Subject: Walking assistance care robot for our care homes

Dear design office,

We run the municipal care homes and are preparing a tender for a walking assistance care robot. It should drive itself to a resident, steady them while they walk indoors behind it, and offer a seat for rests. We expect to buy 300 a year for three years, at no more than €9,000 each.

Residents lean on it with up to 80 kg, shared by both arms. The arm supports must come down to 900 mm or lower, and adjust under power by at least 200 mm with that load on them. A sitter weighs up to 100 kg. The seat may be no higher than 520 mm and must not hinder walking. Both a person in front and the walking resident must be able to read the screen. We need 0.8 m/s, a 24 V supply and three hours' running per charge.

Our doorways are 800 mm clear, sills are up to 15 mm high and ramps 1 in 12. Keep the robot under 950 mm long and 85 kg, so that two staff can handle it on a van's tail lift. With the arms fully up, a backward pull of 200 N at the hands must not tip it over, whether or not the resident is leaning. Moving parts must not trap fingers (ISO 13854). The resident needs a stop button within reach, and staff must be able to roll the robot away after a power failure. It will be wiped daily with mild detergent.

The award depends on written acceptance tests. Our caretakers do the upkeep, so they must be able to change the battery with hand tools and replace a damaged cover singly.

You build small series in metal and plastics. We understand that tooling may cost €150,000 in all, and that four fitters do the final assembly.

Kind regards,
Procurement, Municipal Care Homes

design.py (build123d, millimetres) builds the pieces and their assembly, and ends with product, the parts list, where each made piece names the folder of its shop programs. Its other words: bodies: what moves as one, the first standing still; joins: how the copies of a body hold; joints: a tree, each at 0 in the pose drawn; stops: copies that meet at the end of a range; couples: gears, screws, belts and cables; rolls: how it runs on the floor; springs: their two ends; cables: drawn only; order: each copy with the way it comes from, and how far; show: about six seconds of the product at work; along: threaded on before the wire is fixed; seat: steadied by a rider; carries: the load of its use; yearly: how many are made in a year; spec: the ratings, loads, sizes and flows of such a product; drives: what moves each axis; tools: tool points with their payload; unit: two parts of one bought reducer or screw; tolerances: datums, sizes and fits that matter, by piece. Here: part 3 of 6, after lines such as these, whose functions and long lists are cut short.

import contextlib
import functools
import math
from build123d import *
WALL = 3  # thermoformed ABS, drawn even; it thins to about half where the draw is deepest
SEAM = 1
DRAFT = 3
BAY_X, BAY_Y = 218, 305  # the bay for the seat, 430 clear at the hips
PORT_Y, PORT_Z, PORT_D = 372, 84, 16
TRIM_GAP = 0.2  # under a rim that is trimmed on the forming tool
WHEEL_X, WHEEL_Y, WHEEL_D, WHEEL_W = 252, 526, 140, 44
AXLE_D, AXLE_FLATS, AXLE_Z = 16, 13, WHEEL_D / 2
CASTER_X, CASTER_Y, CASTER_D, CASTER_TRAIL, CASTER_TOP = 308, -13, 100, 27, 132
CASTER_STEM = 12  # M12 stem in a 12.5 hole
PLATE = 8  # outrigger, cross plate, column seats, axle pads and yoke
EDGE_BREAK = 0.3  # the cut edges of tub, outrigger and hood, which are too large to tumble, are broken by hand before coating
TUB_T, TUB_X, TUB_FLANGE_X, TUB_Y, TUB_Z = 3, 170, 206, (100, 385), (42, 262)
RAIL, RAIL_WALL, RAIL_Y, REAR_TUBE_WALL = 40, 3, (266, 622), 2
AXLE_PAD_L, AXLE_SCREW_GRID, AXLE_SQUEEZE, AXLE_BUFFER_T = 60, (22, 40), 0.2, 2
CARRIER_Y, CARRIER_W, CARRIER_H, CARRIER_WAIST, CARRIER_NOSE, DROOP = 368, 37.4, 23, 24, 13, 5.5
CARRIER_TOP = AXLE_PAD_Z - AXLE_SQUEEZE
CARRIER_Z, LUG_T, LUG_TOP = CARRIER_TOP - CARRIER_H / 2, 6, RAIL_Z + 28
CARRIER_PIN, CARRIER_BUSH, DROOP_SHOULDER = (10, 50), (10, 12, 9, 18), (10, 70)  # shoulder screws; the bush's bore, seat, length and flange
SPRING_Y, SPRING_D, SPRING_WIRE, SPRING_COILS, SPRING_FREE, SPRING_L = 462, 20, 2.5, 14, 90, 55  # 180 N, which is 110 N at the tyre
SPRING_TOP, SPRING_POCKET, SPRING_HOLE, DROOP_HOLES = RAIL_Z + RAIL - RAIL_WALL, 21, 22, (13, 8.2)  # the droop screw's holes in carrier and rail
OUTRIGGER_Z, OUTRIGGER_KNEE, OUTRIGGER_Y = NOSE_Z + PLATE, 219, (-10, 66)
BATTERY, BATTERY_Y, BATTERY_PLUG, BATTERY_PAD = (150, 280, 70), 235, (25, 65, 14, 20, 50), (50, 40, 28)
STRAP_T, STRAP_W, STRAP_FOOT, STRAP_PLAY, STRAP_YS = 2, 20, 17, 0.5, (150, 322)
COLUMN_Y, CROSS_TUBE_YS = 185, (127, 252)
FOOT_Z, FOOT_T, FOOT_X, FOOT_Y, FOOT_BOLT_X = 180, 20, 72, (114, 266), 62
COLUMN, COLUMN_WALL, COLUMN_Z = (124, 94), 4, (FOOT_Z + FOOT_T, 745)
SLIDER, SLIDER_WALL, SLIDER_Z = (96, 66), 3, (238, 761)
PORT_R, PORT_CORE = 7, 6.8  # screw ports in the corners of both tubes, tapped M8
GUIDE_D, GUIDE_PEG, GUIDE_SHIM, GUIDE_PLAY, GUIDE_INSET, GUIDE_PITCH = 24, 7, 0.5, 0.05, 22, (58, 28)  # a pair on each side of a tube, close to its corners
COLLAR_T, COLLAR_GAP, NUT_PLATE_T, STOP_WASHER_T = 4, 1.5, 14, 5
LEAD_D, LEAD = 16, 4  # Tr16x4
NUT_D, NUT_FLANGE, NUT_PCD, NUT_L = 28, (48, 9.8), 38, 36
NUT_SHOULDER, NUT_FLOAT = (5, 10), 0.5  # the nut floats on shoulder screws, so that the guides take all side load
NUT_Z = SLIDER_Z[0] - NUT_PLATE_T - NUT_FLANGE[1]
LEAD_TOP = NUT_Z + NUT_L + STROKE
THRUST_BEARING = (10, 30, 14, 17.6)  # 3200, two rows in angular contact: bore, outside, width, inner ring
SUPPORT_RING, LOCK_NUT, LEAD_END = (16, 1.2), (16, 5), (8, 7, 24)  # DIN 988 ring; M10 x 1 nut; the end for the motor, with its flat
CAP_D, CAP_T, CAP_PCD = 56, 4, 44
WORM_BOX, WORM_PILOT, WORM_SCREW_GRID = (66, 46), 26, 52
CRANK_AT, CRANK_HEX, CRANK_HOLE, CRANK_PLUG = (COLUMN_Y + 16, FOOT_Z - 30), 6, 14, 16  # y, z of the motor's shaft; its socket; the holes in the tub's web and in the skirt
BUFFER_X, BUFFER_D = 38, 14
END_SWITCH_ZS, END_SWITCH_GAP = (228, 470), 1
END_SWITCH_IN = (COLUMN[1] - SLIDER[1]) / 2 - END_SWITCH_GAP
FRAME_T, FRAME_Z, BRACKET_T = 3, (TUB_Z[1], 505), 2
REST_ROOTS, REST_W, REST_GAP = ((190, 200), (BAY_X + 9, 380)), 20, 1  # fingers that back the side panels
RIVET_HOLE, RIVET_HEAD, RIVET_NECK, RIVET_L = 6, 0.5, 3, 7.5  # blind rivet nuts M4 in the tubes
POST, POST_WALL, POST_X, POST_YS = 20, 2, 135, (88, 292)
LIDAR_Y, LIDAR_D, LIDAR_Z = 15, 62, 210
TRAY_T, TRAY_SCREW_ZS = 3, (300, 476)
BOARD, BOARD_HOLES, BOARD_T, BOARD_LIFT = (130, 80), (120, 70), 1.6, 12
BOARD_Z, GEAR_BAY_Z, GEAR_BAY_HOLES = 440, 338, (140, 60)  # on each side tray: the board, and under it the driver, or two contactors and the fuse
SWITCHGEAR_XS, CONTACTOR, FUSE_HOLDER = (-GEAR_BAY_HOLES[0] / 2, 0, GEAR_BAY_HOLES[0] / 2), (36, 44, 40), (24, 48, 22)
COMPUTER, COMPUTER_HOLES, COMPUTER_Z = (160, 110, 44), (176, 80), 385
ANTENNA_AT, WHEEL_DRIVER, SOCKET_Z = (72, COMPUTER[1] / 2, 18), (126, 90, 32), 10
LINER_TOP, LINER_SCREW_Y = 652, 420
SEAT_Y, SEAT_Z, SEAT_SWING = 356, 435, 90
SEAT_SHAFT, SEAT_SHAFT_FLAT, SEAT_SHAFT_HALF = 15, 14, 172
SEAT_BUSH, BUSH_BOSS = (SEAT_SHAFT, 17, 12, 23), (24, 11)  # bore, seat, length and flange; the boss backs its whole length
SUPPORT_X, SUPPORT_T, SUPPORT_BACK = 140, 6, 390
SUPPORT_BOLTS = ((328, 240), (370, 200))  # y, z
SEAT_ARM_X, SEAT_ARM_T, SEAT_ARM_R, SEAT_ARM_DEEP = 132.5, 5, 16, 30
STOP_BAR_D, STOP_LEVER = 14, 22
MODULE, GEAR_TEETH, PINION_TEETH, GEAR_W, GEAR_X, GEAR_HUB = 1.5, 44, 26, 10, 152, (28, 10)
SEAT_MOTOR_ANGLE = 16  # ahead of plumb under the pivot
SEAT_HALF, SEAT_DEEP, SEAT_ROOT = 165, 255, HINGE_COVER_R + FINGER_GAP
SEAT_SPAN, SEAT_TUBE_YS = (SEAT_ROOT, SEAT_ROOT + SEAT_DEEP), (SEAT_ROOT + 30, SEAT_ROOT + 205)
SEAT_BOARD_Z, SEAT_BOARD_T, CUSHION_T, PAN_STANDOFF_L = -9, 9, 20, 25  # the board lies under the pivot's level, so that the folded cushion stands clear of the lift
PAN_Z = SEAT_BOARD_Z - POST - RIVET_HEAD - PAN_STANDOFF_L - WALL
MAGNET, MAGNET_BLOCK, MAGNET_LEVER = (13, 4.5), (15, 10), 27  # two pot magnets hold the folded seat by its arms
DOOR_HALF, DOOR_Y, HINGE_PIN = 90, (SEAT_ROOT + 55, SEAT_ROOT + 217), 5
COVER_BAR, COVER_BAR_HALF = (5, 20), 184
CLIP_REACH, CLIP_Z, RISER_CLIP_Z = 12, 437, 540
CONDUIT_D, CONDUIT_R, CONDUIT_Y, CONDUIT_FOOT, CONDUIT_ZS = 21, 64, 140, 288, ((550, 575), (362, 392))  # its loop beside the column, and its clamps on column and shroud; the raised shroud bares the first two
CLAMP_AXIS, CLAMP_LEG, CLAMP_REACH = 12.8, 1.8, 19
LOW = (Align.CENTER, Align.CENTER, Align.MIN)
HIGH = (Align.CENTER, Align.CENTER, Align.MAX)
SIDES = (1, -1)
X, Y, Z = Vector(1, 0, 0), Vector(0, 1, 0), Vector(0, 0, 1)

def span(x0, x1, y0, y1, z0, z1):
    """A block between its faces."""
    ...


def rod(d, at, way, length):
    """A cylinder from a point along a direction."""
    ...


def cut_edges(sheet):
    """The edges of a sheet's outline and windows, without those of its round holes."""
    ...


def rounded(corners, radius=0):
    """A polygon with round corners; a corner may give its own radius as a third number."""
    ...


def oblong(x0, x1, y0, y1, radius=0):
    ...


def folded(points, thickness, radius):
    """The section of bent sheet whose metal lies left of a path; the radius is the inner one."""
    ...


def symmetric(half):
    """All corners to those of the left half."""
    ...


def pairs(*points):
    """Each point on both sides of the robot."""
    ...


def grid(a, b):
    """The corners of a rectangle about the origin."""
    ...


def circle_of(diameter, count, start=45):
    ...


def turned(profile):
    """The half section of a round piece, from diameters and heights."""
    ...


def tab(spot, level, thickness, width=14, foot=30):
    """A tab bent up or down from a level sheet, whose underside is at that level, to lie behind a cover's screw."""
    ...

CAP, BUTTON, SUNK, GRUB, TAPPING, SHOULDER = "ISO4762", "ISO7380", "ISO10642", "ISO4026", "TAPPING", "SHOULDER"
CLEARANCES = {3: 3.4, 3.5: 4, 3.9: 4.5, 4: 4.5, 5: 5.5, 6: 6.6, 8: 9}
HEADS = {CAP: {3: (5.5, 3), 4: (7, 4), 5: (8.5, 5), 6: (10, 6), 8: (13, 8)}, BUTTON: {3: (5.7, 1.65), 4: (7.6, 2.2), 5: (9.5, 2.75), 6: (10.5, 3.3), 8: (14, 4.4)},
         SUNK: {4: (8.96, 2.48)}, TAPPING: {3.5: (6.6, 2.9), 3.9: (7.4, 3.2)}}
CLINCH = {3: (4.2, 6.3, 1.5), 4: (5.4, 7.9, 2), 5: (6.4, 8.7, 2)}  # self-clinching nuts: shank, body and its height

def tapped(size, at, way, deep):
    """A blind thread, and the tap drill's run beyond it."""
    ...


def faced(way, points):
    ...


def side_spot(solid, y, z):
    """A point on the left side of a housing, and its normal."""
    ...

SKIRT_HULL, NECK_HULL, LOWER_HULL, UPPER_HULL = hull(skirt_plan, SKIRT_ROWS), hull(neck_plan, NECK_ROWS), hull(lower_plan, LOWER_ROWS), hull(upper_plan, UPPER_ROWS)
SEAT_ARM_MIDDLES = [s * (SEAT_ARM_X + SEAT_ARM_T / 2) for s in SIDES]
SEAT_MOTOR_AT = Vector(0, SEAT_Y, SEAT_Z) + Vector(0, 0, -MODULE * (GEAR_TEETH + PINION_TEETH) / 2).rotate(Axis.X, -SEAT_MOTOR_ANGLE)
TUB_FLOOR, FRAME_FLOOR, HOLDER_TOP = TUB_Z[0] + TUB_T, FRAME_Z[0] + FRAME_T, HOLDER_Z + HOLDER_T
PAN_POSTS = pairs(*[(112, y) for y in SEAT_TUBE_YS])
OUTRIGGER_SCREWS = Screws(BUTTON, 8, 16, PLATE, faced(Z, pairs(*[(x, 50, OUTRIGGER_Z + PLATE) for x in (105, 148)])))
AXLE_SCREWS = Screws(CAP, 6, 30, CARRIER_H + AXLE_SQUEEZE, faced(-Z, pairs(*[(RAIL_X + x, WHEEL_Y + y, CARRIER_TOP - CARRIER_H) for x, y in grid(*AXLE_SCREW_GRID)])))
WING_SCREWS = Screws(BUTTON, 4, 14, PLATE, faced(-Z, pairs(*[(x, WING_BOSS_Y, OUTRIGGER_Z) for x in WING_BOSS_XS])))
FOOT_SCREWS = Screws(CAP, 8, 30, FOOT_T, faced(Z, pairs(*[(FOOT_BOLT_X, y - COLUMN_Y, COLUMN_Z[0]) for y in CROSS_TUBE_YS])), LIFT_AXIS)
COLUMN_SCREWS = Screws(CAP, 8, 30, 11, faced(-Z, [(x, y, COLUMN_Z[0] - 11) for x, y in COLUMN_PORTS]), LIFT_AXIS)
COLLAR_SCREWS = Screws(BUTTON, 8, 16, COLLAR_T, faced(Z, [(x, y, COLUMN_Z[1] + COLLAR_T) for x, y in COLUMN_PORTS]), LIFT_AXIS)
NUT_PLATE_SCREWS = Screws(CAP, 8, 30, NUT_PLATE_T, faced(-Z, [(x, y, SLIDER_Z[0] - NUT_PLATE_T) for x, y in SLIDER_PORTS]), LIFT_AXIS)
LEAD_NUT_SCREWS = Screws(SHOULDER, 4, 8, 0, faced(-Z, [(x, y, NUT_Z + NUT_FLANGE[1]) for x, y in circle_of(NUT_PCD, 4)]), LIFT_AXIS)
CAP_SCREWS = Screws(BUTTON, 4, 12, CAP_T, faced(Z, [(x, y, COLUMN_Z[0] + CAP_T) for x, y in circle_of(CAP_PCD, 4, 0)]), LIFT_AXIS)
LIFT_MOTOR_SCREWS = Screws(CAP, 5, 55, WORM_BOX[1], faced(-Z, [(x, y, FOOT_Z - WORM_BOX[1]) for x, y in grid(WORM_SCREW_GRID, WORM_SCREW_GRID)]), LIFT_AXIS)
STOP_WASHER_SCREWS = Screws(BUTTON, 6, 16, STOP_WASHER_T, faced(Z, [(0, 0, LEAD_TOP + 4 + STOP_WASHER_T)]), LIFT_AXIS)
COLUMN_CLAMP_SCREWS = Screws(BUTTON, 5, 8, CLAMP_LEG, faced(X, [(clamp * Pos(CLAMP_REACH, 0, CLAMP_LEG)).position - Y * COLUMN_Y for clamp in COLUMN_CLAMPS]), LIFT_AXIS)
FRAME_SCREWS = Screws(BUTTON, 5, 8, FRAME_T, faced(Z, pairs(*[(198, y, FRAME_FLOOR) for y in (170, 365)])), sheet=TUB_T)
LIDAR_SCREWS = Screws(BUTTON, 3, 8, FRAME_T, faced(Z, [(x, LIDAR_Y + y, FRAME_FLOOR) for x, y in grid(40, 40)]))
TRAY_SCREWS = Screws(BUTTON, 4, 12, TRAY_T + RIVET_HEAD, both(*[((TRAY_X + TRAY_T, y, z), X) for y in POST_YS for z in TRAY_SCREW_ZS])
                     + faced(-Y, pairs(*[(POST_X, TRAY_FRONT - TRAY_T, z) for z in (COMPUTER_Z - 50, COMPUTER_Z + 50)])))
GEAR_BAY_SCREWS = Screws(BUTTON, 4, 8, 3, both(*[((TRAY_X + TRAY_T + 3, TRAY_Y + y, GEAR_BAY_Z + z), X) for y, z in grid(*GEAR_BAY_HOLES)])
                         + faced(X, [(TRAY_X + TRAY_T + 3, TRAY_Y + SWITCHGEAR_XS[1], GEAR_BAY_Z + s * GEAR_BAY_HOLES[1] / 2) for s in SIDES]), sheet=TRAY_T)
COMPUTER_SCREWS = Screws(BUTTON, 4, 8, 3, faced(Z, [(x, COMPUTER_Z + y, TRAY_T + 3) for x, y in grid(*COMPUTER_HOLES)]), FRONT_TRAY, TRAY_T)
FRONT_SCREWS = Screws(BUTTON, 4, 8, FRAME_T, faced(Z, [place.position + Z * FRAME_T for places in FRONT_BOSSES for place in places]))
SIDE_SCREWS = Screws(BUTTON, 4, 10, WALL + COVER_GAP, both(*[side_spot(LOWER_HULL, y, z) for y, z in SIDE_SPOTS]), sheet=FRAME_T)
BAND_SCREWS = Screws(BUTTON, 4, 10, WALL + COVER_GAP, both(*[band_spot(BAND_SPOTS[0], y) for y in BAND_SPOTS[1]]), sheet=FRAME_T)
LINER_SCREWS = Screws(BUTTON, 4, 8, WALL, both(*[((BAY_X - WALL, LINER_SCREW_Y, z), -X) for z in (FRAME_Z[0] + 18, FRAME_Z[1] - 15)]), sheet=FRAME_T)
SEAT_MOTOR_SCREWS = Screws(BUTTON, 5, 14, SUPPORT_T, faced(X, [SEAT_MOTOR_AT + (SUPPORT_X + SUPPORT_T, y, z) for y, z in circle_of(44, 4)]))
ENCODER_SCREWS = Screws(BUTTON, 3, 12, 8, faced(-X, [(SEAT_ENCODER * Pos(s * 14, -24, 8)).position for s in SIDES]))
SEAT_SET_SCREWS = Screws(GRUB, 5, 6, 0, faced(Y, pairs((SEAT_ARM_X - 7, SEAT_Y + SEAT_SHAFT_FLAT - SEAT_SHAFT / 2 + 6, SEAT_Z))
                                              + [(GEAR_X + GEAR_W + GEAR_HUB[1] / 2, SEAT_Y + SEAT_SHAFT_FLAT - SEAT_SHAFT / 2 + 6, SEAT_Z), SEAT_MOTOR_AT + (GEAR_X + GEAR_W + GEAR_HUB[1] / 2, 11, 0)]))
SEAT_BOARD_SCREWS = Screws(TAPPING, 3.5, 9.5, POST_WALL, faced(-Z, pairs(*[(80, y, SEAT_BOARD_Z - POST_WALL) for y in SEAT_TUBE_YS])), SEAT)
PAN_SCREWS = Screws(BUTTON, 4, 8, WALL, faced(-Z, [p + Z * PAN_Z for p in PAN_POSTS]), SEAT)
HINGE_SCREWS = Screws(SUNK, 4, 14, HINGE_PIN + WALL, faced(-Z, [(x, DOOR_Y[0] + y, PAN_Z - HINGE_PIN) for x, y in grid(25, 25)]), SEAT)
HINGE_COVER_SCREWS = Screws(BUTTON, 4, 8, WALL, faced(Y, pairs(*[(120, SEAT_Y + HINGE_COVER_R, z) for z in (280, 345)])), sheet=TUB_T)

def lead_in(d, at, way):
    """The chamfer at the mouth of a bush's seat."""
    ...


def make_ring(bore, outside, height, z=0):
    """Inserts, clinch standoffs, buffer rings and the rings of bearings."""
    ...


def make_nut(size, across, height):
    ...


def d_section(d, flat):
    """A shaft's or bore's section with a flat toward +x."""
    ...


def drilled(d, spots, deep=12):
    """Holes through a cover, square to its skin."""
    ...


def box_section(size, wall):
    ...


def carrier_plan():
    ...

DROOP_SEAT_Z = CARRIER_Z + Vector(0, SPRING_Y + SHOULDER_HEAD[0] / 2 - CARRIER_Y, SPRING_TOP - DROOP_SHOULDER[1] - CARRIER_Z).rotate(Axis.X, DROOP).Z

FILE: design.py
def make_wheel_carrier():
    """Swings between the tub's web and a lug on the rail, and squeezes the flats of a hub motor's axle against the pad."""
    with BuildPart() as part:
        extrude(carrier_plan(), amount=-CARRIER_H)
        with Locations((0, WHEEL_Y, CARRIER_TOP)):
            Box(CARRIER_W, AXLE_D + 0.1, AXLE_FLATS - AXLE_SQUEEZE, align=HIGH, mode=Mode.SUBTRACT)
        add([rod(CLEARANCES[AXLE_SCREWS.size], (x, WHEEL_Y + y, CARRIER_TOP), -Z, CARRIER_H) for x, y in grid(*AXLE_SCREW_GRID)], mode=Mode.SUBTRACT)
        add(rod(DROOP_HOLES[0], (0, SPRING_Y, CARRIER_TOP), -Z, CARRIER_H), mode=Mode.SUBTRACT)
        add([rod(SPRING_POCKET, (0, SPRING_Y, z), way, CARRIER_H) for z, way in ((SPRING_TOP - SPRING_L, Z), (DROOP_SEAT_Z, -Z))], mode=Mode.SUBTRACT)
        add(rod(CARRIER_BUSH[1], (-CARRIER_W / 2, CARRIER_Y, CARRIER_Z), X, CARRIER_W), mode=Mode.SUBTRACT)  # H7
        add([lead_in(CARRIER_BUSH[1], (s * CARRIER_W / 2, CARRIER_Y, CARRIER_Z), -X * s) for s in SIDES], mode=Mode.SUBTRACT)
    return part.part


def make_carrier_lug():
    """Welded to the outer side of a rail, and reamed in line with the hole in the tub's web."""
    with BuildPart() as part:
        with BuildSketch(Plane.YZ):
            front, back, foot = CARRIER_Y - CARRIER_NOSE, CARRIER_Y + CARRIER_NOSE, CARRIER_Z - CARRIER_NOSE
            add(rounded([(front, foot), (back, foot), (back, LUG_TOP, 3), (front, LUG_TOP, 3)], CARRIER_NOSE))
            with Locations((CARRIER_Y, CARRIER_Z)):
                Circle(CARRIER_PIN[0] / 2, mode=Mode.SUBTRACT)
        extrude(amount=LUG_T / 2, both=True)
    return part.part


def make_wheel_spring():
    return make_ring(SPRING_D - 2 * SPRING_WIRE, SPRING_D, SPRING_L)


def make_outrigger(edge_break=EDGE_BREAK):
    """A joggled beam that steps down to the casters inside the wing."""
    (front, back), foot = OUTRIGGER_Y, OUTRIGGER_KNEE + OUTRIGGER_Z - CASTER_TOP
    with BuildPart() as part:
        extrude(Plane.XZ * folded(symmetric([(-340, CASTER_TOP), (-foot, CASTER_TOP), (-OUTRIGGER_KNEE, OUTRIGGER_Z)]), PLATE, 18), amount=100, both=True)
        plan = [(282, front, 0), (282, -22), (296, -33), (CASTER_X + 22, -33, 18), (CASTER_X + 22, 20), (290, back - 16), (282, back - 16, 0), (190, back - 16, 0), (170, back)]
        extrude(rounded(symmetric(plan), 6), amount=200, mode=Mode.INTERSECT)
        extrude(oblong(-75, 75, 16, 42, 12), amount=200, mode=Mode.SUBTRACT)
        add([rod(CASTER_STEM + 0.5, p, Z, 200) for p in pairs((CASTER_X, CASTER_Y))], mode=Mode.SUBTRACT)
        add(OUTRIGGER_SCREWS.holes() + WING_SCREWS.holes(), mode=Mode.SUBTRACT)
        if edge_break:
            chamfer(cut_edges(part.part), edge_break)
    return part.part


def make_battery():
    x0, x1, reach, z0, z1 = BATTERY_PLUG
    with BuildPart() as part:
        Box(*BATTERY, align=LOW)
        fillet(part.edges(), 4)
        add(span(x0, x1, 0, BATTERY[1] / 2 + reach, z0, z1))  # keyed plug, behind the door
    return part.part


def make_battery_strap():
    """A hoop on the tub's floor, through which the pack slides."""
    x, foot, top = BATTERY[0] / 2 + STRAP_PLAY + STRAP_T, STRAP_T, BATTERY[2] + STRAP_PLAY + STRAP_T
    with BuildPart() as part:
        extrude(Plane.XZ * folded(symmetric([(x + STRAP_FOOT, foot), (x, foot), (x, top)]), STRAP_T, STRAP_T), amount=STRAP_W / 2, both=True)
    return part.part


def make_battery_pad():
    """Sticks to the door and presses the pack against its stop."""
    with BuildPart() as part:
        Box(*BATTERY_PAD, align=HIGH)
    return part.part


def make_grommet(panel, hole=20, bore=15):
    with BuildPart() as part:
        revolve(turned([(bore, 2), (hole + 5, 2), (hole + 5, 0), (hole, 0), (hole, -panel), (hole + 1.6, -panel), (hole - 1, -panel - 3), (bore, -panel - 3)]), Axis.Z)
    return part.part


def make_cable_clip():
    """A stand-off mount with its tie, at one size for all cables."""
    with BuildPart() as part:
        extrude(oblong(-8, 8, -6, 6, 1), amount=2)
        add([span(-2, 2, -3, 3, 0, CLIP_REACH), rod(10.4, (0, -3, CLIP_REACH), Y, 6)])
        add(rod(7.2, (0, -3, CLIP_REACH), Y, 6), mode=Mode.SUBTRACT)
    return part.part


def make_conduit_clamp():
    """Band and lining are one."""
    with BuildPart() as part:
        extrude(oblong(0, CLAMP_REACH + 6, -6, 6, 2), amount=CLAMP_LEG)
        add(rod(2 * CLAMP_AXIS, (0, -6, CLAMP_AXIS), Y, 12))
        add(span(0, 4, -6, 6, 0, CLAMP_LEG))
        add([rod(CONDUIT_D, (0, -6, CLAMP_AXIS), Y, 12), rod(5.3, (CLAMP_REACH, 0, 0), Z, CLAMP_LEG)], mode=Mode.SUBTRACT)
    return part.part


# The hub motor, about the middle of its tyre, z outward
RIM_D, AIR_GAP_D, STACK, RELEASE_STEM = 120, 104, 24, (6, 20)


def make_hub_stator():
    reach = WHEEL_X - TUB_X
    with BuildPart() as part:
        with BuildSketch():
            Circle(AIR_GAP_D / 2)
            with PolarLocations(42, 18):
                Rectangle(16, 6, mode=Mode.SUBTRACT)  # winding slots
        extrude(amount=STACK / 2, both=True)
        add(rod(AXLE_D, (0, 0, -reach), Z, reach + 19))
        add([span(-9, 9, s * AXLE_FLATS / 2, s * 9, -reach, RAIL + 2 - reach) for s in SIDES], mode=Mode.SUBTRACT)
        add(rod(RELEASE_STEM[0] + 0.1, (0, 0, -reach), Z, RELEASE_STEM[1] + 0.1), mode=Mode.SUBTRACT)
    return part.part


def make_brake_release():
    """A quarter turn of this knob on the axle's inner end lifts the brake off its disc, with or without power; a switch in the brake then bars the drive."""
    end = TUB_X - WHEEL_X - 0.1
    with BuildPart() as part:
        add([rod(RELEASE_STEM[0], (0, 0, end), Z, RELEASE_STEM[1]), rod(30, (0, 0, end), -Z, 1.5)])
        extrude(Plane.XY.offset(end) * oblong(-3, 3, -14, 14, 2), amount=-8)
    return part.part


def make_hub_brake():
    with BuildPart() as part:
        revolve(turned([(AXLE_D, -40), (70, -40), (76, -37), (76, -23), (AXLE_D, -23)]), Axis.Z)
    return part.part


def make_hub_rotor():
    with BuildPart() as part:
        revolve(turned([(AIR_GAP_D + 1, -16), (RIM_D, -16), (RIM_D, 22), (104, 22), (98, 19), (52, 19), (44, 23), (0, 23), (0, 20), (32, 20), (32, 13), (AIR_GAP_D + 1, 14)]), Axis.Z)
        add([rod(9, (x, y, 18), Z, 2) for x, y in circle_of(76, 6)], mode=Mode.SUBTRACT)
    return part.part


def make_hub_cover():
    with BuildPart() as part:
        revolve(turned([(32, -22), (RIM_D, -22), (RIM_D, -16), (44, -16), (44, -14), (32, -14)]), Axis.Z)
    return part.part


def make_tyre(d, rim, width, shoulder):
    with BuildPart() as part:
        revolve(Plane.XZ * rounded([(rim / 2, -width / 2), (d / 2, -width / 2, shoulder), (d / 2, width / 2, shoulder), (rim / 2, width / 2)]), Axis.Z)
    return part.part


# The twin-wheel caster, about its swivel axis on the floor
CASTER_WEB, CASTER_TREAD, CASTER_RIM, CASTER_HEAD = 22, 23, 86, 48


def make_caster_stem():
    with BuildPart() as part:
        add(rod(CASTER_STEM, (0, 0, 96), Z, CASTER_TOP + 25 - 96))
        with BuildSketch(Plane.XY.offset(CASTER_TOP)):
            RegularPolygon(12, 6, major_radius=False)
        extrude(amount=-8)
    return part.part


def make_caster_body():
    top = CASTER_TOP - 8
    with BuildPart() as part:
        with BuildSketch(Plane.YZ):
            with Locations((CASTER_TRAIL, CASTER_D / 2)):
                Circle(CASTER_D / 2 - 5)
            add(rounded([(-18, top - 4), (-18, CASTER_D / 2), (66, 72), (18, top - 4)]))
        extrude(amount=CASTER_WEB / 2, both=True)
        revolve(turned([(0, 70), (CASTER_WEB - 2, 70), (CASTER_HEAD, 98), (CASTER_HEAD, top - 3), (CASTER_HEAD - 6, top), (0, top)]), Axis.Z)
        add([rod(CASTER_D + 3, (s * CASTER_WEB / 2, CASTER_TRAIL, CASTER_D / 2), X * s, CASTER_TREAD) for s in SIDES], mode=Mode.SUBTRACT)
        add([rod(10.1, (-30, CASTER_TRAIL, CASTER_D / 2), X, 60), rod(CASTER_STEM + 0.1, (0, 0, 95.9), Z, 40)], mode=Mode.SUBTRACT)
    return part.part


def make_caster_axle():
    with BuildPart() as part:
        add(rod(10, (-30, CASTER_TRAIL, CASTER_D / 2), X, 60))
    return part.part


def make_caster_hub():
    half = CASTER_TREAD / 2
    with BuildPart() as part:
        revolve(turned([(10, -half), (CASTER_RIM, -half), (CASTER_RIM, half), (CASTER_RIM - 8, half + 2), (0, half + 3), (0, 7), (10, 7)]), Axis.Z)
    return part.part


def make_eye(hole, length):
    """A round sensor that sits flush in a cover, with its lead's socket behind."""
    d = hole - 0.06
    with BuildPart() as part:
        revolve(turned([(0, 0.2), (d - 3, 0.2), (d - 2.4, 0.5), (d - 0.6, 0.5), (d, 0.2), (d, -length), (6, -length), (6, -length - 4), (0, -length - 4)]), Axis.Z)
    return part.part


def make_crank_plug():
    """Closes the way in for the lift's crank."""
    with BuildPart() as part:
        revolve(turned([(0, 1.6), (CRANK_PLUG + 5, 1.6), (CRANK_PLUG + 5, 0), (CRANK_PLUG, 0), (CRANK_PLUG, -6), (0, -6)]), Axis.Z)
    return part.part


def make_charge_socket():
    with BuildPart() as part:
        extrude(oblong(-17, 17, -15, 15, 3), amount=3)
        Cylinder(PORT_D / 2, 18, align=HIGH)
        extrude(Plane.XY.offset(3) * oblong(-13, 13, -11, 11, 2), amount=-1.5, mode=Mode.SUBTRACT)
        add(rod(12, (0, 0, -8), Z, 12), mode=Mode.SUBTRACT)
        add([rod(2, (x, y, -8), Z, 7) for x, y in circle_of(6.5, 3)])
    return part.part


# ---------------------------------------------------------------- Lift, about the screw's axis
def tube_section(size, wall):
    """An extrusion with a screw port in each corner."""
    w, d = size
    with BuildSketch() as sketch:
        RectangleRounded(w, d, PORT_R)
        Rectangle(w - 2 * wall, d - 2 * wall, mode=Mode.SUBTRACT)
        with GridLocations(w - 2 * PORT_R, d - 2 * PORT_R, 2, 2):
            Circle(PORT_R - 0.01)
        with GridLocations(w - 2 * wall - PORT_R, d - 2 * wall - PORT_R, 2, 2):
            Rectangle(PORT_R, PORT_R)
        with GridLocations(w - 2 * PORT_R, d - 2 * PORT_R, 2, 2):
            Circle(PORT_CORE / 2, mode=Mode.SUBTRACT)
    return sketch.sketch.face()


def guide_spots(size, z, out):
    """Two spots on each side of a tube at that height, facing out or in."""
    return [(Vector(way.X * size[0] / 2 + abs(way.Y) * s * GUIDE_PITCH[0] / 2, way.Y * size[1] / 2 + abs(way.X) * s * GUIDE_PITCH[1] / 2, z), way * out) for way in (X, -X, Y, -Y) for s in SIDES]


GUIDE_T = (COLUMN[0] - SLIDER[0]) / 2 - COLUMN_WALL - GUIDE_PLAY
SLIDER_GUIDES = guide_spots(SLIDER, SLIDER_Z[0] + GUIDE_INSET, 1)
COLUMN_GUIDES = guide_spots([side - 2 * COLUMN_WALL for side in COLUMN], COLUMN_Z[1] - GUIDE_INSET, -1)
END_SWITCH_SPOTS = faced(Y, [(0, COLUMN[1] / 2, z) for z in END_SWITCH_ZS])


def make_lift_tube(size, wall, ends, guides):
    with BuildPart() as part:
        extrude(Plane.XY.offset(ends[0]) * tube_section(size, wall), amount=ends[1] - ends[0])
        add([rod(8, (x, y, z), way, 26) for x, y in grid(size[0] - 2 * PORT_R, size[1] - 2 * PORT_R) for z, way in zip(ends, (Z, -Z))], mode=Mode.SUBTRACT)
        add(drilled(GUIDE_PEG, guides, 8.5), mode=Mode.SUBTRACT)
    return part.part


def make_column():
    with BuildPart() as part:
        add(make_lift_tube(COLUMN, COLUMN_WALL, COLUMN_Z, COLUMN_GUIDES))
        add(drilled(8, END_SWITCH_SPOTS), mode=Mode.SUBTRACT)  # M8 x 1 for the end switches
        add(COLUMN_CLAMP_SCREWS.threads(COLUMN_WALL), mode=Mode.SUBTRACT)
    return part.part


def make_slider():
    return make_lift_tube(SLIDER, SLIDER_WALL, SLIDER_Z, SLIDER_GUIDES)


GUIDE_PROFILE = [(0, -2.8), (GUIDE_PEG - 0.9, -2.8), (GUIDE_PEG + 0.1, -2), (GUIDE_PEG + 0.1, GUIDE_SHIM), (GUIDE_D, GUIDE_SHIM), (GUIDE_D, GUIDE_T - 0.6), (GUIDE_D - 2, GUIDE_T), (0, GUIDE_T)]


def make_guide_pad():
    """Runs in grease, on a shim that is peeled to suit the gap measured between the two tubes."""
    with BuildPart() as part:
        revolve(turned(GUIDE_PROFILE), Axis.Z)
    return part.part


def make_collar():
    """Closes and stiffens the column's mouth."""
    with BuildPart() as part:
        with BuildSketch(Plane.XY.offset(COLUMN_Z[1])):
            RectangleRounded(COLUMN[0] + 4, COLUMN[1] + 4, PORT_R + 2)
            RectangleRounded(SLIDER[0] + 2 * COLLAR_GAP, SLIDER[1] + 2 * COLLAR_GAP, PORT_R + COLLAR_GAP, mode=Mode.SUBTRACT)
        extrude(amount=COLLAR_T)
        add(COLLAR_SCREWS.holes(), mode=Mode.SUBTRACT)
    return part.part


def make_foot():
    top = COLUMN_Z[0]
    with BuildPart() as part:
        add(span(-FOOT_X, FOOT_X, FOOT_Y[0] - COLUMN_Y, FOOT_Y[1] - COLUMN_Y, FOOT_Z, top))
        add([rod(WORM_PILOT + 0.1, (0, 0, top), -Z, FOOT_T), rod(THRUST_BEARING[1], (0, 0, top), -Z, THRUST_BEARING[2])], mode=Mode.SUBTRACT)  # H7 seat of a 3200
        add(FOOT_SCREWS.holes() + COLUMN_SCREWS.holes() + LIFT_MOTOR_SCREWS.threads() + CAP_SCREWS.threads(), mode=Mode.SUBTRACT)
        add([rod(15, at, way, FOOT_T) for at, way in COLUMN_SCREWS.spots], mode=Mode.SUBTRACT)
        add([tapped(5, p, -Z, 10) for p in pairs((BUFFER_X, 0, top))], mode=Mode.SUBTRACT)
    return part.part


def make_bearing_cap():
    with BuildPart() as part:
        add(make_ring(THRUST_BEARING[1] - 5, CAP_D, CAP_T, COLUMN_Z[0]))
        add(CAP_SCREWS.holes(), mode=Mode.SUBTRACT)
    return part.part


def make_nut_plate():
    with BuildPart() as part:
        with BuildSketch(Plane.XY.offset(SLIDER_Z[0])):
            Rectangle(*SLIDER)
            Circle(NUT_D / 2 + NUT_FLOAT, mode=Mode.SUBTRACT)
        extrude(amount=-NUT_PLATE_T)
        chamfer(part.edges().filter_by(Axis.Z).filter_by(lambda edge: abs(edge.center().X) > NUT_D), 3)
        add(NUT_PLATE_SCREWS.holes() + LEAD_NUT_SCREWS.threads(NUT_PLATE_T), mode=Mode.SUBTRACT)
    return part.part


def make_lead_screw():
    """Tr16x4, sold with its ends machined: a flat for the motor, a thread for the lock nut and the bearing's journal. The trapezoidal thread is drawn plain."""
    shoulder, bore, end = COLUMN_Z[0] + SUPPORT_RING[1], THRUST_BEARING[0], FOOT_Z + 0.7
    with BuildPart() as part:
        revolve(turned([(0, end), (bore, end), (bore, shoulder), (LEAD_D, shoulder), (LEAD_D, LEAD_TOP + 4), (0, LEAD_TOP + 4)]), Axis.Z)
        extrude(Plane.XY.offset(end) * d_section(*LEAD_END[:2]), amount=-LEAD_END[2])
        add(STOP_WASHER_SCREWS.threads(), mode=Mode.SUBTRACT)
    return part.part


def make_lead_nut():
    """The flange is 0.2 thinner than the shoulders of its screws are long."""
    with BuildPart() as part:
        add([make_ring(LEAD_D + 0.1, NUT_D, NUT_L, NUT_Z), make_ring(LEAD_D + 0.1, *NUT_FLANGE, NUT_Z)])
        add([rod(NUT_SHOULDER[0] + 2 * NUT_FLOAT, at, way, NUT_FLANGE[1]) for at, way in LEAD_NUT_SCREWS.spots], mode=Mode.SUBTRACT)
    return part.part


def make_stop_washer():
    return make_ring(CLEARANCES[6], NUT_D, STOP_WASHER_T)


def make_lift_motor():
    """Worm gearbox under the foot, with its motor and Hall encoder lying between the cross tubes."""
    side, high = WORM_BOX
    with BuildPart() as part:
        extrude(Plane.XY.offset(FOOT_Z) * oblong(-side / 2, side / 2, -side / 2, side / 2, 6), amount=-high)
        add(rod(WORM_PILOT, (0, 0, FOOT_Z), Z, 1.5))
        add([rod(d, (x, 16, FOOT_Z - 30), -X, length) for d, x, length in ((28, 28, 70), (56, -side / 2 - 2, 108), (40, -side / 2 - 108, 16))])
        add([rod(20.2, (0, 0, FOOT_Z + 2), -Z, 32)] + LIFT_MOTOR_SCREWS.holes(), mode=Mode.SUBTRACT)
        with BuildSketch(Plane((-side / 2 - 124, 16, FOOT_Z - 30), z_dir=-X)):  # for the crank
            RegularPolygon(CRANK_HEX / 2, 6, major_radius=False)
        extrude(amount=-12, mode=Mode.SUBTRACT)
    return part.part

def make_lift_motor_output():
    with BuildPart() as part:
        add(rod(20, (0, 0, FOOT_Z + 0.4), -Z, 30.3))
        extrude(Plane.XY.offset(FOOT_Z + 2) * d_section(LEAD_END[0] + 0.06, LEAD_END[1] + 0.06), amount=-28, mode=Mode.SUBTRACT)
    return part.part


def make_end_switch():
    """Inductive switch M8 x 1, screwed in to half its range from the slider and locked."""
    with BuildPart() as part:
        add([rod(8, (0, 0, -END_SWITCH_IN), Z, END_SWITCH_IN + 18), make_nut(8, 13, 3)])
    return part.part


# ---------------------------------------------------------------- Inner frame and electrics
def liner_lugs(level, up):
    """Two lugs on a plate of the inner frame, bent to lie behind the liner's sides."""
    face = level + FRAME_T * (up < 0)
    paths = [[(s * (BAY_X + 20), face), (s * BAY_X, face), (s * BAY_X, face + up * 27)][::-s * up] for s in SIDES]
    return [Solid.extrude(Plane.XZ.offset(15 - LINER_SCREW_Y) * folded(path, FRAME_T, FRAME_T), Y * 30) for path in paths]


def rests(level):
    """Fingers on a plate of the inner frame, which take a push on the side panels."""
    spots = [side_spot(LOWER_HULL, y, level + FRAME_T / 2) for _, y in REST_ROOTS]
    tips = [at - normal * (WALL + REST_GAP + REST_W / 2) for at, normal in spots]
    return [Plane.XY.offset(level) * oblong(s * root, s * (tip.X + REST_W / 2), tip.Y - REST_W / 2, tip.Y + REST_W / 2, REST_W / 2) for (root, _), tip in zip(REST_ROOTS, tips) for s in SIDES]


def make_frame_floor():
    """Roofs the scanner's slot, and reaches back to the tails of the side panels."""
    z, inner = FRAME_Z[0], BAY_X + 8
    plan = [(COVER_BAR_HALF + 3, 302), (COVER_BAR_HALF + 3, TUB_Y[1]), (inner, TUB_Y[1]), (inner, 440), (238, 530), (262, 530), (262, 330), (250, 200), (224, 76), (203, 12, 20), (170, -10), (100, -22)]
    with BuildPart() as part:
        extrude([Plane.XY.offset(z) * rounded(symmetric(plan), 5), *rests(z)], amount=FRAME_T)
        add(liner_lugs(z, 1) + [tab(spot, z, FRAME_T, 20) for spot in SIDE_SCREWS.spots[4:]])
        windows = [oblong(-166, 166, 112, 274, 10)] + [oblong(s * 212, s * 246, 240, 362, 12) for s in SIDES]
        extrude([Plane.XY.offset(z) * window for window in windows], amount=FRAME_T, mode=Mode.SUBTRACT)
        add(rod(16, (0, LIDAR_Y, z), Z, FRAME_T), mode=Mode.SUBTRACT)
        add(FRAME_SCREWS.holes() + LIDAR_SCREWS.holes() + FRONT_SCREWS.holes() + SIDE_SCREWS.nut_holes() + LINER_SCREWS.nut_holes(), mode=Mode.SUBTRACT)
    return part.part


def make_frame_top():
    z, inner = FRAME_Z[1], BAY_X + 8
    plan = [(inner, 302), (inner, 440), (inner + 20, 440), (inner + 20, 284), (208, 240), (208, 130), (205, 66), (186, 18), (160, 2), (80, 2), (70, -19)]
    with BuildPart() as part:
        extrude([Plane.XY.offset(z) * rounded(symmetric(plan), 4), *rests(z)], amount=FRAME_T)
        add(liner_lugs(z, -1) + [tab(spot, z, FRAME_T) for spot in SIDE_SCREWS.spots[:4]])
        windows = [oblong(-122, 122, 97, 289, 8), oblong(-135, 135, 24, 70, 12)] + [oblong(s * 146, s * 190, 115, 235, 12) for s in SIDES]
        extrude([Plane.XY.offset(z) * window for window in windows], amount=FRAME_T, mode=Mode.SUBTRACT)
        add(FRONT_SCREWS.holes() + SIDE_SCREWS.nut_holes() + LINER_SCREWS.nut_holes(), mode=Mode.SUBTRACT)
    return part.part


def make_post():
    """One kind for all four corners, with holes for rivet nuts."""
    with BuildPart() as part:
        extrude(Plane.XY.offset(FRAME_FLOOR) * box_section(POST, POST_WALL), amount=FRAME_Z[1] - FRAME_FLOOR)
        add([rod(RIVET_HOLE, (-POST, 0, z), X, 2 * POST) for z in TRAY_SCREW_ZS] + [rod(RIVET_HOLE, (0, 0, at.Z), way, POST) for at, way in TRAY_SCREWS.spots[8::2]], mode=Mode.SUBTRACT)
    return part.part


def make_band_stay(which):
    """Stands on the frame's top, with its head at the slope of the waist band."""
    at, normal = BAND_SCREWS.spots[2 * which]
    head, slope, foot = at - normal * BAND_SCREWS.grip, normal.cross(X), FRAME_Z[1] + 2 * FRAME_T
    knee, tip = head + slope * 16, head - slope * 8
    with BuildPart() as part:
        extrude(Plane.YZ * folded([(knee.Y + 16, foot), (knee.Y, foot), (knee.Y, knee.Z), (tip.Y, tip.Z)], FRAME_T, FRAME_T), amount=12, both=True)
        add(drilled(CLINCH[BAND_SCREWS.size][0], [(head - X * head.X, normal)]), mode=Mode.SUBTRACT)
    return part.part


def board_holes(y=0):
    """Holes for four clinch standoffs M3."""
    return [rod(4.2, (x, y + dy, 0), Z, TRAY_T) for x, dy in grid(*BOARD_HOLES)]


def make_side_tray():
    half = (POST_YS[1] - POST_YS[0]) / 2
    with BuildPart() as part:
        extrude(oblong(-half - 9, half + 9, TRAY_SCREW_ZS[0] - 12, TRAY_SCREW_ZS[1] + 12, 6), amount=TRAY_T)
        extrude([oblong(-45, 45, BOARD_Z - 25, BOARD_Z + 25, 10)] + [oblong(s * 12, s * 56, GEAR_BAY_Z - 25, GEAR_BAY_Z + 25, 10) for s in SIDES], amount=TRAY_T, mode=Mode.SUBTRACT)
        add([rod(CLEARANCES[4], p, Z, TRAY_T) for p in pairs(*[(half, z) for z in TRAY_SCREW_ZS])] + board_holes(BOARD_Z), mode=Mode.SUBTRACT)
        add([rod(CLINCH[GEAR_BAY_SCREWS.size][0], (x, GEAR_BAY_Z + s * GEAR_BAY_HOLES[1] / 2, 0), Z, TRAY_T) for x in SWITCHGEAR_XS for s in SIDES], mode=Mode.SUBTRACT)
    return part.part


def make_computer_tray():
    with BuildPart() as part:
        extrude(oblong(-POST_X - 9, POST_X + 9, COMPUTER_Z - 62, COMPUTER_Z + 62, 6), amount=TRAY_T)
        extrude(oblong(-68, 68, COMPUTER_Z - 40, COMPUTER_Z + 40, 10), amount=TRAY_T, mode=Mode.SUBTRACT)
        add([rod(CLEARANCES[4], (at.X, at.Z, 0), Z, TRAY_T) for at, _ in TRAY_SCREWS.spots[8:]] + COMPUTER_SCREWS.nut_holes(), mode=Mode.SUBTRACT)
    return part.part


def make_board():
    """The bare power or motion board."""
    with BuildPart() as part:
        with BuildSketch():
            RectangleRounded(*BOARD, 3)
            with GridLocations(*BOARD_HOLES, 2, 2):
                Circle(1.6, mode=Mode.SUBTRACT)
        extrude(amount=BOARD_T)
    return part.part


def make_module(size, foot, holes, fins=0):
    """A bought case on a 3 mm foot with screw holes; finned ones have five sockets below and above."""
    with BuildPart() as part:
        extrude(oblong(-foot[0] / 2, foot[0] / 2, -foot[1] / 2, foot[1] / 2, 3), amount=3)
        extrude(oblong(-size[0] / 2, size[0] / 2, -size[1] / 2, size[1] / 2, 3), amount=size[2])
        add([rod(CLEARANCES[4], p, Z, 3) for p in holes], mode=Mode.SUBTRACT)
        if fins:
            with Locations((0, 0, size[2])):
                with GridLocations(size[0] / (fins + 1), 0, fins, 1):
                    Box(4, size[1], 8, align=HIGH, mode=Mode.SUBTRACT)
            with Locations((0, 0, SOCKET_Z)):
                with GridLocations(size[0] / 6, size[1], 5, 2):
                    Box(16, 10, 10, mode=Mode.SUBTRACT)
    return part.part


def make_computer():
    with BuildPart() as part:
        add(make_module(COMPUTER, (COMPUTER_HOLES[0] + 14, COMPUTER_HOLES[1] + 16), grid(*COMPUTER_HOLES), 15))
        add(rod(6.35, ANTENNA_AT, Y, 8))  # SMA socket
    return part.part


def make_antenna():
    with BuildPart() as part:
        revolve(turned([(6.35, 0), (10, 0), (10, 18), (7, 52), (0, 53), (0, 8), (6.35, 8)]), Axis.Z)
    return part.part


def make_wheel_driver():
    return make_module(WHEEL_DRIVER, (GEAR_BAY_HOLES[0] + 12, WHEEL_DRIVER[1]), grid(*GEAR_BAY_HOLES), 11)


def make_switchgear(size):
    """A contactor or the main fuse's holder, with two terminal studs."""
    with BuildPart() as part:
        add(make_module(size, (size[0], GEAR_BAY_HOLES[1] + 14), [(0, s * GEAR_BAY_HOLES[1] / 2) for s in SIDES]))
        add([rod(9, (0, s * 13, size[2]), Z, 6) for s in SIDES])
    return part.part


def make_lidar():
    """Hangs head down under the frame's floor."""
    top = FRAME_Z[0]
    with BuildPart() as part:
        revolve(turned([(0, LIDAR_Z), (LIDAR_D - 8, LIDAR_Z), (LIDAR_D, LIDAR_Z + 4), (LIDAR_D, top - 16), (LIDAR_D + 6, top - 14), (LIDAR_D + 6, top), (0, top)]), Axis.Z)
        add([rod(3, (at.X, at.Y - LIDAR_Y, top), -Z, 8) for at, _ in LIDAR_SCREWS.spots], mode=Mode.SUBTRACT)
    return part.part


def make_fan_frame():
    with BuildPart() as part:
        with BuildSketch():
            RectangleRounded(60, 60, 4.2)
            Circle(28.5, mode=Mode.SUBTRACT)
            with GridLocations(50, 50, 2, 2):
                Circle(2.15, mode=Mode.SUBTRACT)
        extrude(amount=15)
        with BuildSketch():
            Circle(14.5)
            with PolarLocations(21.5, 3):
                Rectangle(16, 3.8)
        extrude(amount=2.4)
    return part.part


def make_fan_rotor():
    with BuildPart() as part:
        add(rod(29, (0, 0, 2.8), Z, 11.7))
        with Locations(*[Rot(0, 0, 360 / 7 * k) * Pos(20, 0, 8.6) * Rot(40, 0, 0) for k in range(7)]):
            Box(14, 13, 1)
    return part.part


def make_main_switch():
    with BuildPart() as part:
        revolve(turned([(0, 6), (38, 6), (40, 0), (22, 0), (22, -40), (0, -40)]), Axis.Z)
        extrude(Plane.XY.offset(6) * oblong(-4, 4, -16, 16, 3), amount=8)
    return part.part


# ---------------------------------------------------------------- Seat
def make_planetary_motor(d, length, boss, pcd, size, deep, shaft):
    """A planetary gear motor behind its front face, with a terminal cap at the rear."""
    with BuildPart() as part:
        gear = 0.4 * length
        revolve(turned([(0, -length), (d - 10, -length), (d - 10, 12 - length), (d - 3, 12 - length), (d - 3, -gear), (d, -gear), (d, 0), (boss[0], 0), boss, (0, boss[1])]), Axis.Z)
        add([rod(size, p, -Z, deep) for p in circle_of(pcd, 4)] + [rod(shaft + 0.2, (0, 0, -deep), Z, 2 * deep)], mode=Mode.SUBTRACT)
    return part.part


def make_motor_shaft(d, length, flat, deep):
    with BuildPart() as part:
        add(rod(d, (0, 0, -deep), Z, deep + length - flat))
        extrude(Plane.XY.offset(length) * d_section(d, d - 1), amount=-flat)
    return part.part


STOP_BAR_AT = (SEAT_Y + STOP_LEVER, SEAT_Z - SEAT_ARM_R - STOP_BAR_D / 2)
MAGNET_AT = Vector(SUPPORT_X - MAGNET_BLOCK[0] / 2, SEAT_Y - SEAT_ARM_R - MAGNET[1], SEAT_Z + MAGNET_LEVER)


EAR_Y = MAGNET_AT.Y - MAGNET_BLOCK[1] - 4


def make_seat_support(side):
    """The left one carries the motor, the right one the encoder."""
    front, face = BAY_Y + 7, Plane.YZ.offset(side * SUPPORT_X)
    ear = [(y, MAGNET_AT.Z + MAGNET_BLOCK[0] / 2, 3) for y in (MAGNET_AT.Y + 4, EAR_Y)] + [(EAR_Y, SEAT_Z + 10)]
    profile = [(front, 262), (front + 2, 228), (350, 186), (384, 186), (384, 250), (SUPPORT_BACK, 262), (SUPPORT_BACK, SEAT_Z - 12), (SEAT_Y + 16, SEAT_Z + 20), *ear, (front, SEAT_Z - 28)]
    with BuildPart() as part:
        with BuildSketch(face):
            add(rounded(profile, 10))
            add(oblong(front + 18, SUPPORT_BACK - 18, 266, SEAT_MOTOR_AT.Z - 40, 12), mode=Mode.SUBTRACT)
            for at, d in [((SEAT_Y, SEAT_Z), BUSH_BOSS[0] + 0.2), (STOP_BAR_AT, STOP_BAR_D + 0.2), *[(bolt, 12.2) for bolt in SUPPORT_BOLTS]] + [((SEAT_MOTOR_AT.Y, SEAT_MOTOR_AT.Z), 32.2)] * (side > 0):
                with Locations(at):
                    Circle(d / 2, mode=Mode.SUBTRACT)
        extrude(amount=side * SUPPORT_T)
        add(SEAT_MOTOR_SCREWS.holes() + ENCODER_SCREWS.threads(SUPPORT_T), mode=Mode.SUBTRACT)
    return part.part


SPACER_L = TUB_X - TUB_T - SUPPORT_X - SUPPORT_T
SPACER_PROFILE = [(8, -SUPPORT_T), (11, -SUPPORT_T), (12, 0.5 - SUPPORT_T), (12, 0), (20, 0), (20, SPACER_L - 0.5), (19, SPACER_L), (8, SPACER_L)]


def make_support_spacer():
    with BuildPart() as part:
        revolve(turned(SPACER_PROFILE), Axis.Z)
    return part.part


def make_stop_bar():
    """Takes the sitter's moment past the gears."""
    with BuildPart() as part:
        Cylinder(STOP_BAR_D / 2, 2 * (SUPPORT_X + SUPPORT_T))
    return part.part


def make_cover_bar():
    """Carries the top of the hinge cover, on which a sitter may sit back."""
    with BuildPart() as part:
        Box(2 * COVER_BAR_HALF, *COVER_BAR, align=(Align.CENTER, Align.MAX, Align.MAX))
    return part.part


def make_magnet_block():
    side, deep = MAGNET_BLOCK
    with BuildPart() as part:
        Box(side, side, deep, align=HIGH)
        add(rod(3, (0, 0, 0), -Z, deep), mode=Mode.SUBTRACT)
    return part.part


def make_tie_plate():
    with BuildPart() as part:
        with BuildSketch(Plane.XZ.offset(-SUPPORT_BACK)):
            add(oblong(-SUPPORT_X - SUPPORT_T, SUPPORT_X + SUPPORT_T, 266, 356, 3))
            add(oblong(-106, 106, 277, 344, 3), mode=Mode.SUBTRACT)
        extrude(amount=-TUB_T)
        add(HINGE_COVER_SCREWS.nut_holes(), mode=Mode.SUBTRACT)
    return part.part


BUSH_BOSS_PROFILE = [(SEAT_BUSH[1], 0), (BUSH_BOSS[0], 0), (BUSH_BOSS[0], BUSH_BOSS[1] - 0.5), (BUSH_BOSS[0] - 1, BUSH_BOSS[1]), (SEAT_BUSH[1], BUSH_BOSS[1])]


def make_bush_boss():
    """Welded into a seat support, flush inside; the two are then reamed H7 in line."""
    with BuildPart() as part:
        revolve(turned(BUSH_BOSS_PROFILE), Axis.Z)
        add(lead_in(SEAT_BUSH[1], (0, 0, 0), Z), mode=Mode.SUBTRACT)
    return part.part


SHAFT_D = SEAT_SHAFT - 0.04
SHAFT_PROFILE = [(0, -SEAT_SHAFT_HALF), (SHAFT_D - 1.6, -SEAT_SHAFT_HALF), (SHAFT_D, 0.8 - SEAT_SHAFT_HALF), (SHAFT_D, SEAT_SHAFT_HALF - 0.8), (SHAFT_D - 1.6, SEAT_SHAFT_HALF), (0, SEAT_SHAFT_HALF)]
SHAFT_FLATS = [(SEAT_ARM_X - 13, SEAT_ARM_X - 1), (GEAR_X + 2, SEAT_SHAFT_HALF)]  # from and to, on each side


def make_seat_shaft():
    with BuildPart() as part:
        revolve(turned(SHAFT_PROFILE), Axis.Z)
        add([span(SEAT_SHAFT_FLAT - SEAT_SHAFT / 2, 9, -9, 9, s * a, s * b) for a, b in SHAFT_FLATS for s in SIDES], mode=Mode.SUBTRACT)
    return part.part


SEAT_HUB_PROFILE = [(SEAT_SHAFT, -14), (27, -14), (28, -13.5), (28, 0), (20, 0), (20, SUPPORT_T - 0.5), (19, SUPPORT_T), (SEAT_SHAFT, SUPPORT_T)]


def make_seat_hub():
    with BuildPart() as part:
        revolve(turned(SEAT_HUB_PROFILE), Axis.Z)
        add(rod(SEAT_SET_SCREWS.size, (0, 0, -7), X, 20), mode=Mode.SUBTRACT)
    return part.part


def gear_profile(teeth, bore):
    tips = MODULE * (teeth + 2)
    return [(bore, 0), (tips, 0), (tips, GEAR_W), (GEAR_HUB[0], GEAR_W), (GEAR_HUB[0], GEAR_W + GEAR_HUB[1] - 0.5), (GEAR_HUB[0] - 1, GEAR_W + GEAR_HUB[1]), (bore, GEAR_W + GEAR_HUB[1])]


BACKLASH = 0.1


def make_gear(teeth, bore, set_screw):
    """A spur gear with a tooth on +x, and its set screw at that angle."""
    pitch = MODULE * teeth / 2
    base, root, tip = pitch * math.cos(math.radians(20)), pitch - 1.25 * MODULE, pitch + MODULE

    def flank(r, side):
        roll, at_pitch = math.acos(min(base / r, 1)), math.radians(20)
        half = (math.pi * MODULE / 2 - BACKLASH) / (2 * pitch) + math.tan(at_pitch) - at_pitch - math.tan(roll) + roll
        return Vector(r * math.cos(half), side * r * math.sin(half))

    start = max(base, root)
    flanks = [Edge.make_three_point_arc(flank(start, s), flank(pitch, s), flank(tip, s)) for s in SIDES]
    corners = [flank(start, -1), flank(root - 1, -1), flank(root - 1, 1), flank(start, 1)]
    tooth = Face(Wire([*flanks, Edge.make_line(flank(tip, 1), flank(tip, -1)), *(Edge.make_line(a, b) for a, b in zip(corners, corners[1:]))]))
    with BuildPart() as part:
        with BuildSketch():
            Circle(root)
            with PolarLocations(0, teeth):
                add(tooth)
        extrude(amount=GEAR_W)
        revolve(turned(gear_profile(teeth, 0)[3:-1] + [(0, GEAR_W + GEAR_HUB[1]), (0, GEAR_W)]), Axis.Z)
        add([rod(bore, (0, 0, 0), Z, 30), rod(SEAT_SET_SCREWS.size, (0, 0, GEAR_W + GEAR_HUB[1] / 2), X.rotate(Axis.Z, set_screw), 20)], mode=Mode.SUBTRACT)
    return part.part


# Each gear is turned on its shaft so that a tooth of the wheel stands in a gap of the pinion, with both set screws to the rear
GEAR_TURN = (-90 - SEAT_MOTOR_ANGLE) % (360 / GEAR_TEETH)
PINION_TURN = (90 - SEAT_MOTOR_ANGLE + 180 / PINION_TEETH) % (360 / PINION_TEETH)


def make_seat_gear():
    return make_gear(GEAR_TEETH, SEAT_SHAFT, -GEAR_TURN)


def make_seat_pinion():
    return make_gear(PINION_TEETH, 12, -PINION_TURN)


def make_seat_encoder():
    """Hollow-shaft absolute encoder, with a foot that stands clear of the bush's boss."""
    with BuildPart() as part:
        add(make_ring(20.2, 38, 14, 6))
        extrude(rounded([(-20, -29), (20, -29), (20, -19), (10, -16), (-10, -16), (-20, -19)], 3), amount=8)
        add([rod(CLEARANCES[3], (s * 14, -24, 0), Z, 8) for s in SIDES], mode=Mode.SUBTRACT)
    return part.part


def make_encoder_sleeve(d, flat, outside, length):
    """The turning part of the encoder or of the damper, driven by a flat."""
    with BuildPart() as part:
        Cylinder(outside / 2, length, align=LOW)
        extrude(d_section(d + 0.06, flat + 0.06), amount=length, mode=Mode.SUBTRACT)
    return part.part


# The folding part, in the seat's own frame
def make_seat_arm():
    """Straight where it meets magnet and stop bar, then cranked down under the board."""
    r, under, end = SEAT_ARM_R, SEAT_BOARD_Z - SEAT_ARM_DEEP, SEAT_TUBE_YS[1] + 20
    lower = [(-r, -r, r), (STOP_LEVER + 8, -r, 12), (SEAT_ROOT - 8, under, 20), (SEAT_TUBE_YS[0] + 20, under, 50), (end, SEAT_BOARD_Z - POST - 1)]
    upper = [(end, SEAT_BOARD_Z), (SEAT_ROOT - 2, SEAT_BOARD_Z, 5), (MAGNET_LEVER + 9, r, 6), (-r, r, r)]
    with BuildPart() as part:
        with BuildSketch(Plane.YZ):
            add(rounded(lower + upper, 3))
            Circle(10.1, mode=Mode.SUBTRACT)
        extrude(amount=SEAT_ARM_T / 2, both=True)
    return part.part


def make_seat_tube():
    with BuildPart() as part:
        extrude(Plane.YZ * box_section(POST, POST_WALL), amount=SEAT_ARM_X, both=True)
        for at, _ in SEAT_BOARD_SCREWS.spots[:2]:  # screw and driver pass the lower wall
            add([rod(CLEARANCES[SEAT_BOARD_SCREWS.size], (at.X, 0, 0), Z, POST), rod(8, (at.X, 0, 0), -Z, POST)], mode=Mode.SUBTRACT)
        add([rod(RIVET_HOLE, (x, 0, 0), -Z, POST) for x in (0, PAN_POSTS[0].X, PAN_POSTS[1].X)], mode=Mode.SUBTRACT)
    return part.part


def seat_plan(z, inset=0):
    return Plane.XY.offset(z) * oblong(inset - SEAT_HALF, SEAT_HALF - inset, SEAT_SPAN[0] + inset, SEAT_SPAN[1] - inset, 20 - inset)


SEAT_BOARD_PILOT = 2.5


def make_seat_board():
    with BuildPart() as part:
        extrude(seat_plan(SEAT_BOARD_Z), amount=SEAT_BOARD_T)
        add(drilled(SEAT_BOARD_PILOT, SEAT_BOARD_SCREWS.spots, 20), mode=Mode.SUBTRACT)
    return part.part


def make_cushion():
    with BuildPart() as part:
        extrude(seat_plan(SEAT_BOARD_Z + SEAT_BOARD_T), amount=CUSHION_T, taper=DRAFT)
        fillet(part.faces().sort_by(Axis.Z)[-1].edges(), 12)
    return part.part


def pan_form(inset=0):
    rise = 12  # the form runs on past the rim
    with BuildPart() as part:
        extrude(-seat_plan(SEAT_BOARD_Z + rise, inset - rise * math.tan(math.radians(DRAFT))), amount=SEAT_BOARD_Z + rise - PAN_Z - inset, taper=DRAFT)
        fillet(part.faces().sort_by(Axis.Z)[0].edges(), 8 - inset)
    return part.part


def door_plan(inset=0):
    return Plane.XY.offset(PAN_Z) * oblong(inset - DOOR_HALF, DOOR_HALF - inset, DOOR_Y[0] + inset, DOOR_Y[1] - inset, 12 - inset)


def pan_notches():
    return [Plane.XZ.offset(-SEAT_SPAN[0] - 15) * oblong(x - 5, x + 5, SEAT_BOARD_Z - SEAT_ARM_DEEP - 3, 40, 4) for x in SEAT_ARM_MIDDLES]


def make_seat_pan():
    """The underside of the seat: a shallow store."""
    with BuildPart() as part:
        add(pan_form() - pan_form(WALL))
        split(bisect_by=Plane.XY.offset(SEAT_BOARD_Z - TRIM_GAP), keep=Keep.BOTTOM)
        extrude(door_plan(-SEAM / 2), amount=WALL, mode=Mode.SUBTRACT)
        extrude(pan_notches(), amount=30, mode=Mode.SUBTRACT)
        add(PAN_SCREWS.holes() + HINGE_SCREWS.holes(), mode=Mode.SUBTRACT)
    return part.part


def make_seat_door():
    with BuildPart() as part:
        extrude(door_plan(SEAM / 2), amount=WALL)
        add(HINGE_SCREWS.holes() + [rod(26, (0, DOOR_Y[1] - 42, PAN_Z), Z, WALL)], mode=Mode.SUBTRACT)  # with a finger hole
    return part.part


def make_hinge_leaf(side):
    """A leaf of the 40 x 40 torque hinge; the pin lies along x, and belongs to the fixed leaf."""
    with BuildPart() as part:
        add([span(-20, 20, side * 5.2, side * 20, 0, HINGE_PIN), span(side * 0.2, side * 20, 0, side * 6, 0, HINGE_PIN)])
        add(rod(2 * HINGE_PIN, (side * 0.2, 0, HINGE_PIN), X * side, 19.8))
        add(rod(5 + 0.1 * (side > 0), (-20, 0, HINGE_PIN), X, 39), mode=Mode.SUBTRACT if side > 0 else Mode.ADD)
        with Locations(*[(s * 12.5, side * 12.5, HINGE_PIN) for s in SIDES]):
            CounterSinkHole(2.15, HEADS[SUNK][4][0] / 2, counter_sink_angle=90)
    return part.part
